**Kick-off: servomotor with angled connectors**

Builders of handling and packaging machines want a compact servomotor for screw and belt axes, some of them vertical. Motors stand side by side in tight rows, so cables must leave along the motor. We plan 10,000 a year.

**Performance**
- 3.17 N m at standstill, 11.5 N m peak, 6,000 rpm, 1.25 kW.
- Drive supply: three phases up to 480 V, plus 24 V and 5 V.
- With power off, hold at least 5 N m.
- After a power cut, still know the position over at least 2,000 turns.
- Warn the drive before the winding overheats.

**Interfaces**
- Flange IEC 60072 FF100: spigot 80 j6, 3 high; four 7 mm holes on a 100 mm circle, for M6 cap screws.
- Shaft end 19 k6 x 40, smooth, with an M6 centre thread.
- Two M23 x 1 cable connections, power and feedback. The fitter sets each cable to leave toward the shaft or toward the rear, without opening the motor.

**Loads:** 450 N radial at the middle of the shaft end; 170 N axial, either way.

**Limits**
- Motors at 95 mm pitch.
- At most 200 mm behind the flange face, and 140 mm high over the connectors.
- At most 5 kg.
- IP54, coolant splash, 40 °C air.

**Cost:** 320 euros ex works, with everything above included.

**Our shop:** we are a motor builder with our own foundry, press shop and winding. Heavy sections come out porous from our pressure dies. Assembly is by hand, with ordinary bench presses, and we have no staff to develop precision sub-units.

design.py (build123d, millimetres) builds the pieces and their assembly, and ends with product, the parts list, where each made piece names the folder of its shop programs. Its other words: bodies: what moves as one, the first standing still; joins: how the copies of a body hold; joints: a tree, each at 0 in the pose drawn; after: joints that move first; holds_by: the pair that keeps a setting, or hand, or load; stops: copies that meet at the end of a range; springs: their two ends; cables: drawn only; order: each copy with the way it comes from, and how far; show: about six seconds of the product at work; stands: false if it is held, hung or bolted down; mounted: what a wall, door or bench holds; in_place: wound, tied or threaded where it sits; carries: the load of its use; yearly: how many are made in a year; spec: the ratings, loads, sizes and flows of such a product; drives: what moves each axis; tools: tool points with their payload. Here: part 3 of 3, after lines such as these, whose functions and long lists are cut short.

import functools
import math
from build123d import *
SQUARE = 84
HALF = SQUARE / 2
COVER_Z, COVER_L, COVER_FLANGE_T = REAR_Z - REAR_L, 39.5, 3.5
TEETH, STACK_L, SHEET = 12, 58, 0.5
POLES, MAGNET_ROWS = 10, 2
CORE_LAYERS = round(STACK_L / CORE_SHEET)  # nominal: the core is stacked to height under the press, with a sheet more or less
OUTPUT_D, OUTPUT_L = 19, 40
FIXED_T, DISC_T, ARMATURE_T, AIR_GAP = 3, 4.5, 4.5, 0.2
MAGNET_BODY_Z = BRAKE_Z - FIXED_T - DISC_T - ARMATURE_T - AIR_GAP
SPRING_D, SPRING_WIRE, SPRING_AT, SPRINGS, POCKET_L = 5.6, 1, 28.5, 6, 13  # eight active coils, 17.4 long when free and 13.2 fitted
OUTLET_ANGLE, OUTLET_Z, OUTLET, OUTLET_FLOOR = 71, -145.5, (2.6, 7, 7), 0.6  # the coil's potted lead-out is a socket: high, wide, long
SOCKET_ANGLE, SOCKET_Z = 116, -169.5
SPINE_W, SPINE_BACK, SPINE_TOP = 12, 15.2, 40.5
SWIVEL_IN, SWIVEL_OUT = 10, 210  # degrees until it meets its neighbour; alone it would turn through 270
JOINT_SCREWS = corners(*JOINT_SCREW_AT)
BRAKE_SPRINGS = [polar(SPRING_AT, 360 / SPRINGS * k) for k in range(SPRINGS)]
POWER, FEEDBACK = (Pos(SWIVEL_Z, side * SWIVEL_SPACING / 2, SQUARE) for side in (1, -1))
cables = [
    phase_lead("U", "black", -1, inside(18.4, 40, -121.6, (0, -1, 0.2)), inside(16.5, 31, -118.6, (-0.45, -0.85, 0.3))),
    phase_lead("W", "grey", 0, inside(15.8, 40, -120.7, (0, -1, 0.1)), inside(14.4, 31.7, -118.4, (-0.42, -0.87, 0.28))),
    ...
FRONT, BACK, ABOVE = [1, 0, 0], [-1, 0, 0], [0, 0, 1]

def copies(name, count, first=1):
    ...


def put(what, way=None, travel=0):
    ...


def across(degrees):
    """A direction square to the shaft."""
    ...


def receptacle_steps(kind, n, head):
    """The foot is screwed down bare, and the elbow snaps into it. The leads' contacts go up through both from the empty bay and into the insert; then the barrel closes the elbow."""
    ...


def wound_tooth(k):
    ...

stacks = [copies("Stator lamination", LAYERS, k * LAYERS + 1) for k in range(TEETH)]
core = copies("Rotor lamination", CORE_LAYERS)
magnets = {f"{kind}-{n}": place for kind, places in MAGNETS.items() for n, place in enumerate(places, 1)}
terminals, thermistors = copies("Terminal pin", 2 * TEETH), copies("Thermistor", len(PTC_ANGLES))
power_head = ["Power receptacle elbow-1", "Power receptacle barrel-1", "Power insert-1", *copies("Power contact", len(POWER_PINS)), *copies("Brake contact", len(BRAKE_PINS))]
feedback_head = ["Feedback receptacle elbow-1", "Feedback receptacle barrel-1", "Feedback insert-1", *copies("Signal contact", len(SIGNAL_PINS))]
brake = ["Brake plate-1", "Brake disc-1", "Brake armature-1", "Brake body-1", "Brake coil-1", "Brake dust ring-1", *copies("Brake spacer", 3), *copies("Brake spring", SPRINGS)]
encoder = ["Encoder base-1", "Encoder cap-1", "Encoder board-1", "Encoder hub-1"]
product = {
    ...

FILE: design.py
    "joins": [
        *[[a, b, "press"] for stack in stacks for a, b in zip(stack, stack[1:])],  # the interlocks
        *[[a, b, "glue"] for a, b in zip(core, core[1:])],  # bonding varnish
        *[[stack[0], "Housing-1", "glue"] for stack in stacks],
        ["Potting-1", "Housing-1", "glue"],
        *[[copy, "Potting-1", "glue"] for copy in (*copies("Slot liner", 2 * TEETH), *copies("Tooth insulator", 2 * TEETH), *copies("Coil", TEETH), *thermistors,
                                                   "Connection board-1", "Thermistor socket-1")],
        *[[pin, f"Tooth insulator-{2 * (n // 2 + 1)}", "press"] for n, pin in enumerate(terminals)],
        *[[pin, f"Coil-{n // 2 + 1}", "solder"] for n, pin in enumerate(terminals)],
        *[[copy, "Connection board-1", "solder"] for copy in (*terminals, "Winding socket-1")],
        *[[copy, "Shaft-1", "press"] for copy in (*copies("Balance plate", 2), "Front bearing inner ring-1", "Rear bearing inner ring-1", "Brake hub-1")],
        ["Front bearing outer ring-1", "Housing-1", "press"], ["Stator dowel-1", "Housing-1", "press"], ["Brake dowel-1", "Rear casting-1", "press"],
        [core[0], "Shaft-1", "glue"], [core[0], "Balance plate-1", "glue"], [core[-1], "Balance plate-2", "glue"],
        *[[magnet, core[(2 * row + 1) * CORE_LAYERS // (2 * MAGNET_ROWS)], "glue"] for magnet, (row, _) in magnets.items()],
        *[["Rotor band-1", magnet, "glue"] for magnet in magnets],
        ["Winding plug-1", "Winding socket-1", "snap"], ["Thermistor plug-1", "Thermistor socket-1", "snap"], ["Brake plug-1", "Brake coil-1", "snap"],
        ["Encoder plug-1", "Encoder cap-1", "snap"], ["Encoder stopper-1", "Encoder cap-1", "snap"],
        ["Cover gasket-1", "Rear casting-1", "glue"],  # its adhesive backing
        ["Warning label-1", "Housing-1", "glue"],
        ["Rating label-1", "Housing-1", "glue"],
    ],
    "joints": [
        {"name": "shaft", "type": "hinge", "on": "frame", "moves": "rotor", "at": [0, 0, HALF], "axis": FRONT, "after": {"brake": AIR_GAP}},
        # The brake's own coil pulls the armature clear, and its springs push it back
        {"name": "brake", "type": "slide", "on": "frame", "moves": "armature", "at": [MAGNET_BODY_Z, 0, HALF], "axis": BACK, "range": [0, AIR_GAP]},
        {"name": "power swivel", "type": "hinge", "on": "frame", "moves": "power elbow", "at": list(POWER.position), "axis": ABOVE,
         "range": [-SWIVEL_IN, SWIVEL_OUT], "holds_by": ["Power receptacle elbow-1", "Power receptacle foot-1"]},
        {"name": "feedback swivel", "type": "hinge", "on": "frame", "moves": "feedback elbow", "at": list(FEEDBACK.position), "axis": ABOVE,
         "range": [-SWIVEL_OUT, SWIVEL_IN], "holds_by": ["Feedback receptacle elbow-1", "Feedback receptacle foot-1"]},
    ],
    "stops": [
        {"joint": "brake", "at": 0, "between": ["Brake armature-1", "Brake disc-1"]},
        {"joint": "brake", "at": AIR_GAP, "between": ["Brake armature-1", "Brake body-1"]},
    ],
    "springs": [{"copy": f"Brake spring-{n + 1}", "from": ["frame", [MAGNET_BODY_Z - POCKET_L, x, y + HALF]], "to": ["armature", [MAGNET_BODY_Z + AIR_GAP, x, y + HALF]]}
                for n, (x, y) in enumerate(BRAKE_SPRINGS)],
    # 168 turns a phase give 0.75 N m/A, 2.2 ohms between phases, and 272 V at 6,000 rpm. The rated 3.17 N m (4.2 A) is the standstill torque.
    # Iron loss lowers it with speed, to 2.0 N m at 6,000 rpm, which is the 1,250 W: copper 35, iron 70 and brake 13 W, of the 125 that class F allows.
    # The peak torque takes 15 A, and up to 19 A as the teeth saturate.
    "drives": [{"joint": "shaft", "by": ["Coil-1", "North magnet-1"], "rated": 3.17, "peak": 11.5, "speed": 36000, "brake": True}],
    "tools": [{"on": "Shaft-1", "at": [OUTPUT_L / 2, 0, HALF], "payload_kg": 45}],
    "cables": cables,
    "order": [
        *[wound_tooth(k) for k in range(TEETH)],
        {"group": "board", "steps": [put("Connection board-1"), put("Winding socket-1", BACK, 10)]},
        # The teeth slide together on a mandrel in their bore, which also carries the locked ring into the housing
        {"group": "stator", "steps": [
            *[put(f"@tooth {k + 1}", BACK, 80) for k in range(TEETH)], put(thermistors, BACK, 10), put("@board", BACK, 10), put("Thermistor socket-1", BACK, 10)]},
        {"group": "rotor", "steps": [
            put("Shaft-1"), put("Balance plate-1", BACK, 135), *[put(sheet, BACK, 130) for sheet in core], put("Balance plate-2", BACK, 75),
            *[put(magnet, across(angle), 10) for magnet, (_, angle) in magnets.items()],
            {"put": ["Rotor band-1"], "in_place": "wound"},
            put(["Rear bearing inner ring-1", "Rear bearing outer ring-1"], BACK, 70),
            # The hub is pressed on with the output end on an anvil, so no bearing takes the force; the rear casting's web passes over it
            put("Hub key-1", ABOVE, 10), put("Brake hub-1", BACK, 50), put("Hub circlip-1", BACK, 40)]},
        {"group": "rear end", "steps": [
            put("Rear casting-1"), put("Brake dowel-1", BACK, 30), put("Joint seal-1", FRONT, 10), put("Wave washer-1", FRONT, 20), put("Creep ring-1", FRONT, 10),
            put("Earth terminal-1", FRONT, 15), put("Earth washer-1", FRONT, 15), put("Earth screw-1", FRONT, 20),
            *receptacle_steps("Power", 1, power_head), *receptacle_steps("Feedback", 2, feedback_head)]},
        {"group": "encoder", "steps": [put(encoder), put("Torque arm-1", FRONT, 10), put(copies("Encoder screw", 2), FRONT, 10)]},
        put("Housing-1"),
        put("Stator dowel-1", across(0), 10),
        put("@stator", BACK, 85),
        {"put": ["Potting-1"], "in_place": "poured"},
        put(["Front bearing inner ring-1", "Front bearing outer ring-1"], FRONT, 25),
        put("Bore circlip-1", FRONT, 10),
        put("@rotor", BACK, 155),
        put("Shaft circlip-1", FRONT, 50),
        put("@rear end", BACK, 70),
        *[{"put": [f"Joint screw-{n + 1}"], "path": [[-10.5, 0, 0], [0, x / 3, y / 3]]} for n, (x, y) in enumerate(JOINT_SCREWS)],
        put(["Winding plug-1", "Thermistor plug-1"], BACK, 35),
        put(brake, BACK, 50),  # with 24 V on its coil, so that the disc is free to find the hub's teeth
        put("Encoder carrier-1", BACK, 20),
        put(copies("Brake screw", 3), BACK, 45),
        put("Brake plug-1", across(OUTLET_ANGLE), 10),
        put("@encoder", BACK, 20),
        put("Centre screw-1", BACK, 25),
        put("Encoder stopper-1", BACK, 10),
        put(copies("Arm screw", 2), BACK, 30),
        put("Encoder plug-1", across(SOCKET_ANGLE), 10),
        put("Cover gasket-1", BACK, 40),
        put("Cover-1", BACK, 45),
        put(copies("Cover screw", 4), BACK, 45),
        put("Warning label-1", ABOVE, 10),
        put("Rating label-1", across(0), 10),
    ],
    "show": [
        {"move": {"power swivel": 180, "feedback swivel": -180}, "seconds": 1.2},
        {"move": {"brake": AIR_GAP}, "seconds": 0.2},
        {"move": {"shaft": 1080}, "seconds": 2},
        {"move": {"shaft": 0}, "seconds": 1.4},
        {"move": {"brake": 0}, "seconds": 0.2},
        {"move": {"power swivel": 0, "feedback swivel": 0}, "seconds": 1.2},
    ],
    "stands": False,
    "mounted": ["Housing-1"],
    "carries": [{"on": ["Shaft-1"], "newtons": 450}],
    "spec": {
        "size": [OUTPUT_L - COVER_Z + COVER_L, SQUARE, SQUARE + SPINE_TOP], "grams": 4000, "volts": 480, "watts": 1250, "ip": 54,
        "mates": [["Housing-1", "PCD 100"], ["Shaft-1", "M6"]],
        "loads": [{"on": "Shaft-1", "newtons": 170, "way": BACK, "at": [OUTPUT_L, 0, HALF]}, {"joint": "shaft", "newton_metres": 11.5}],
    },
}
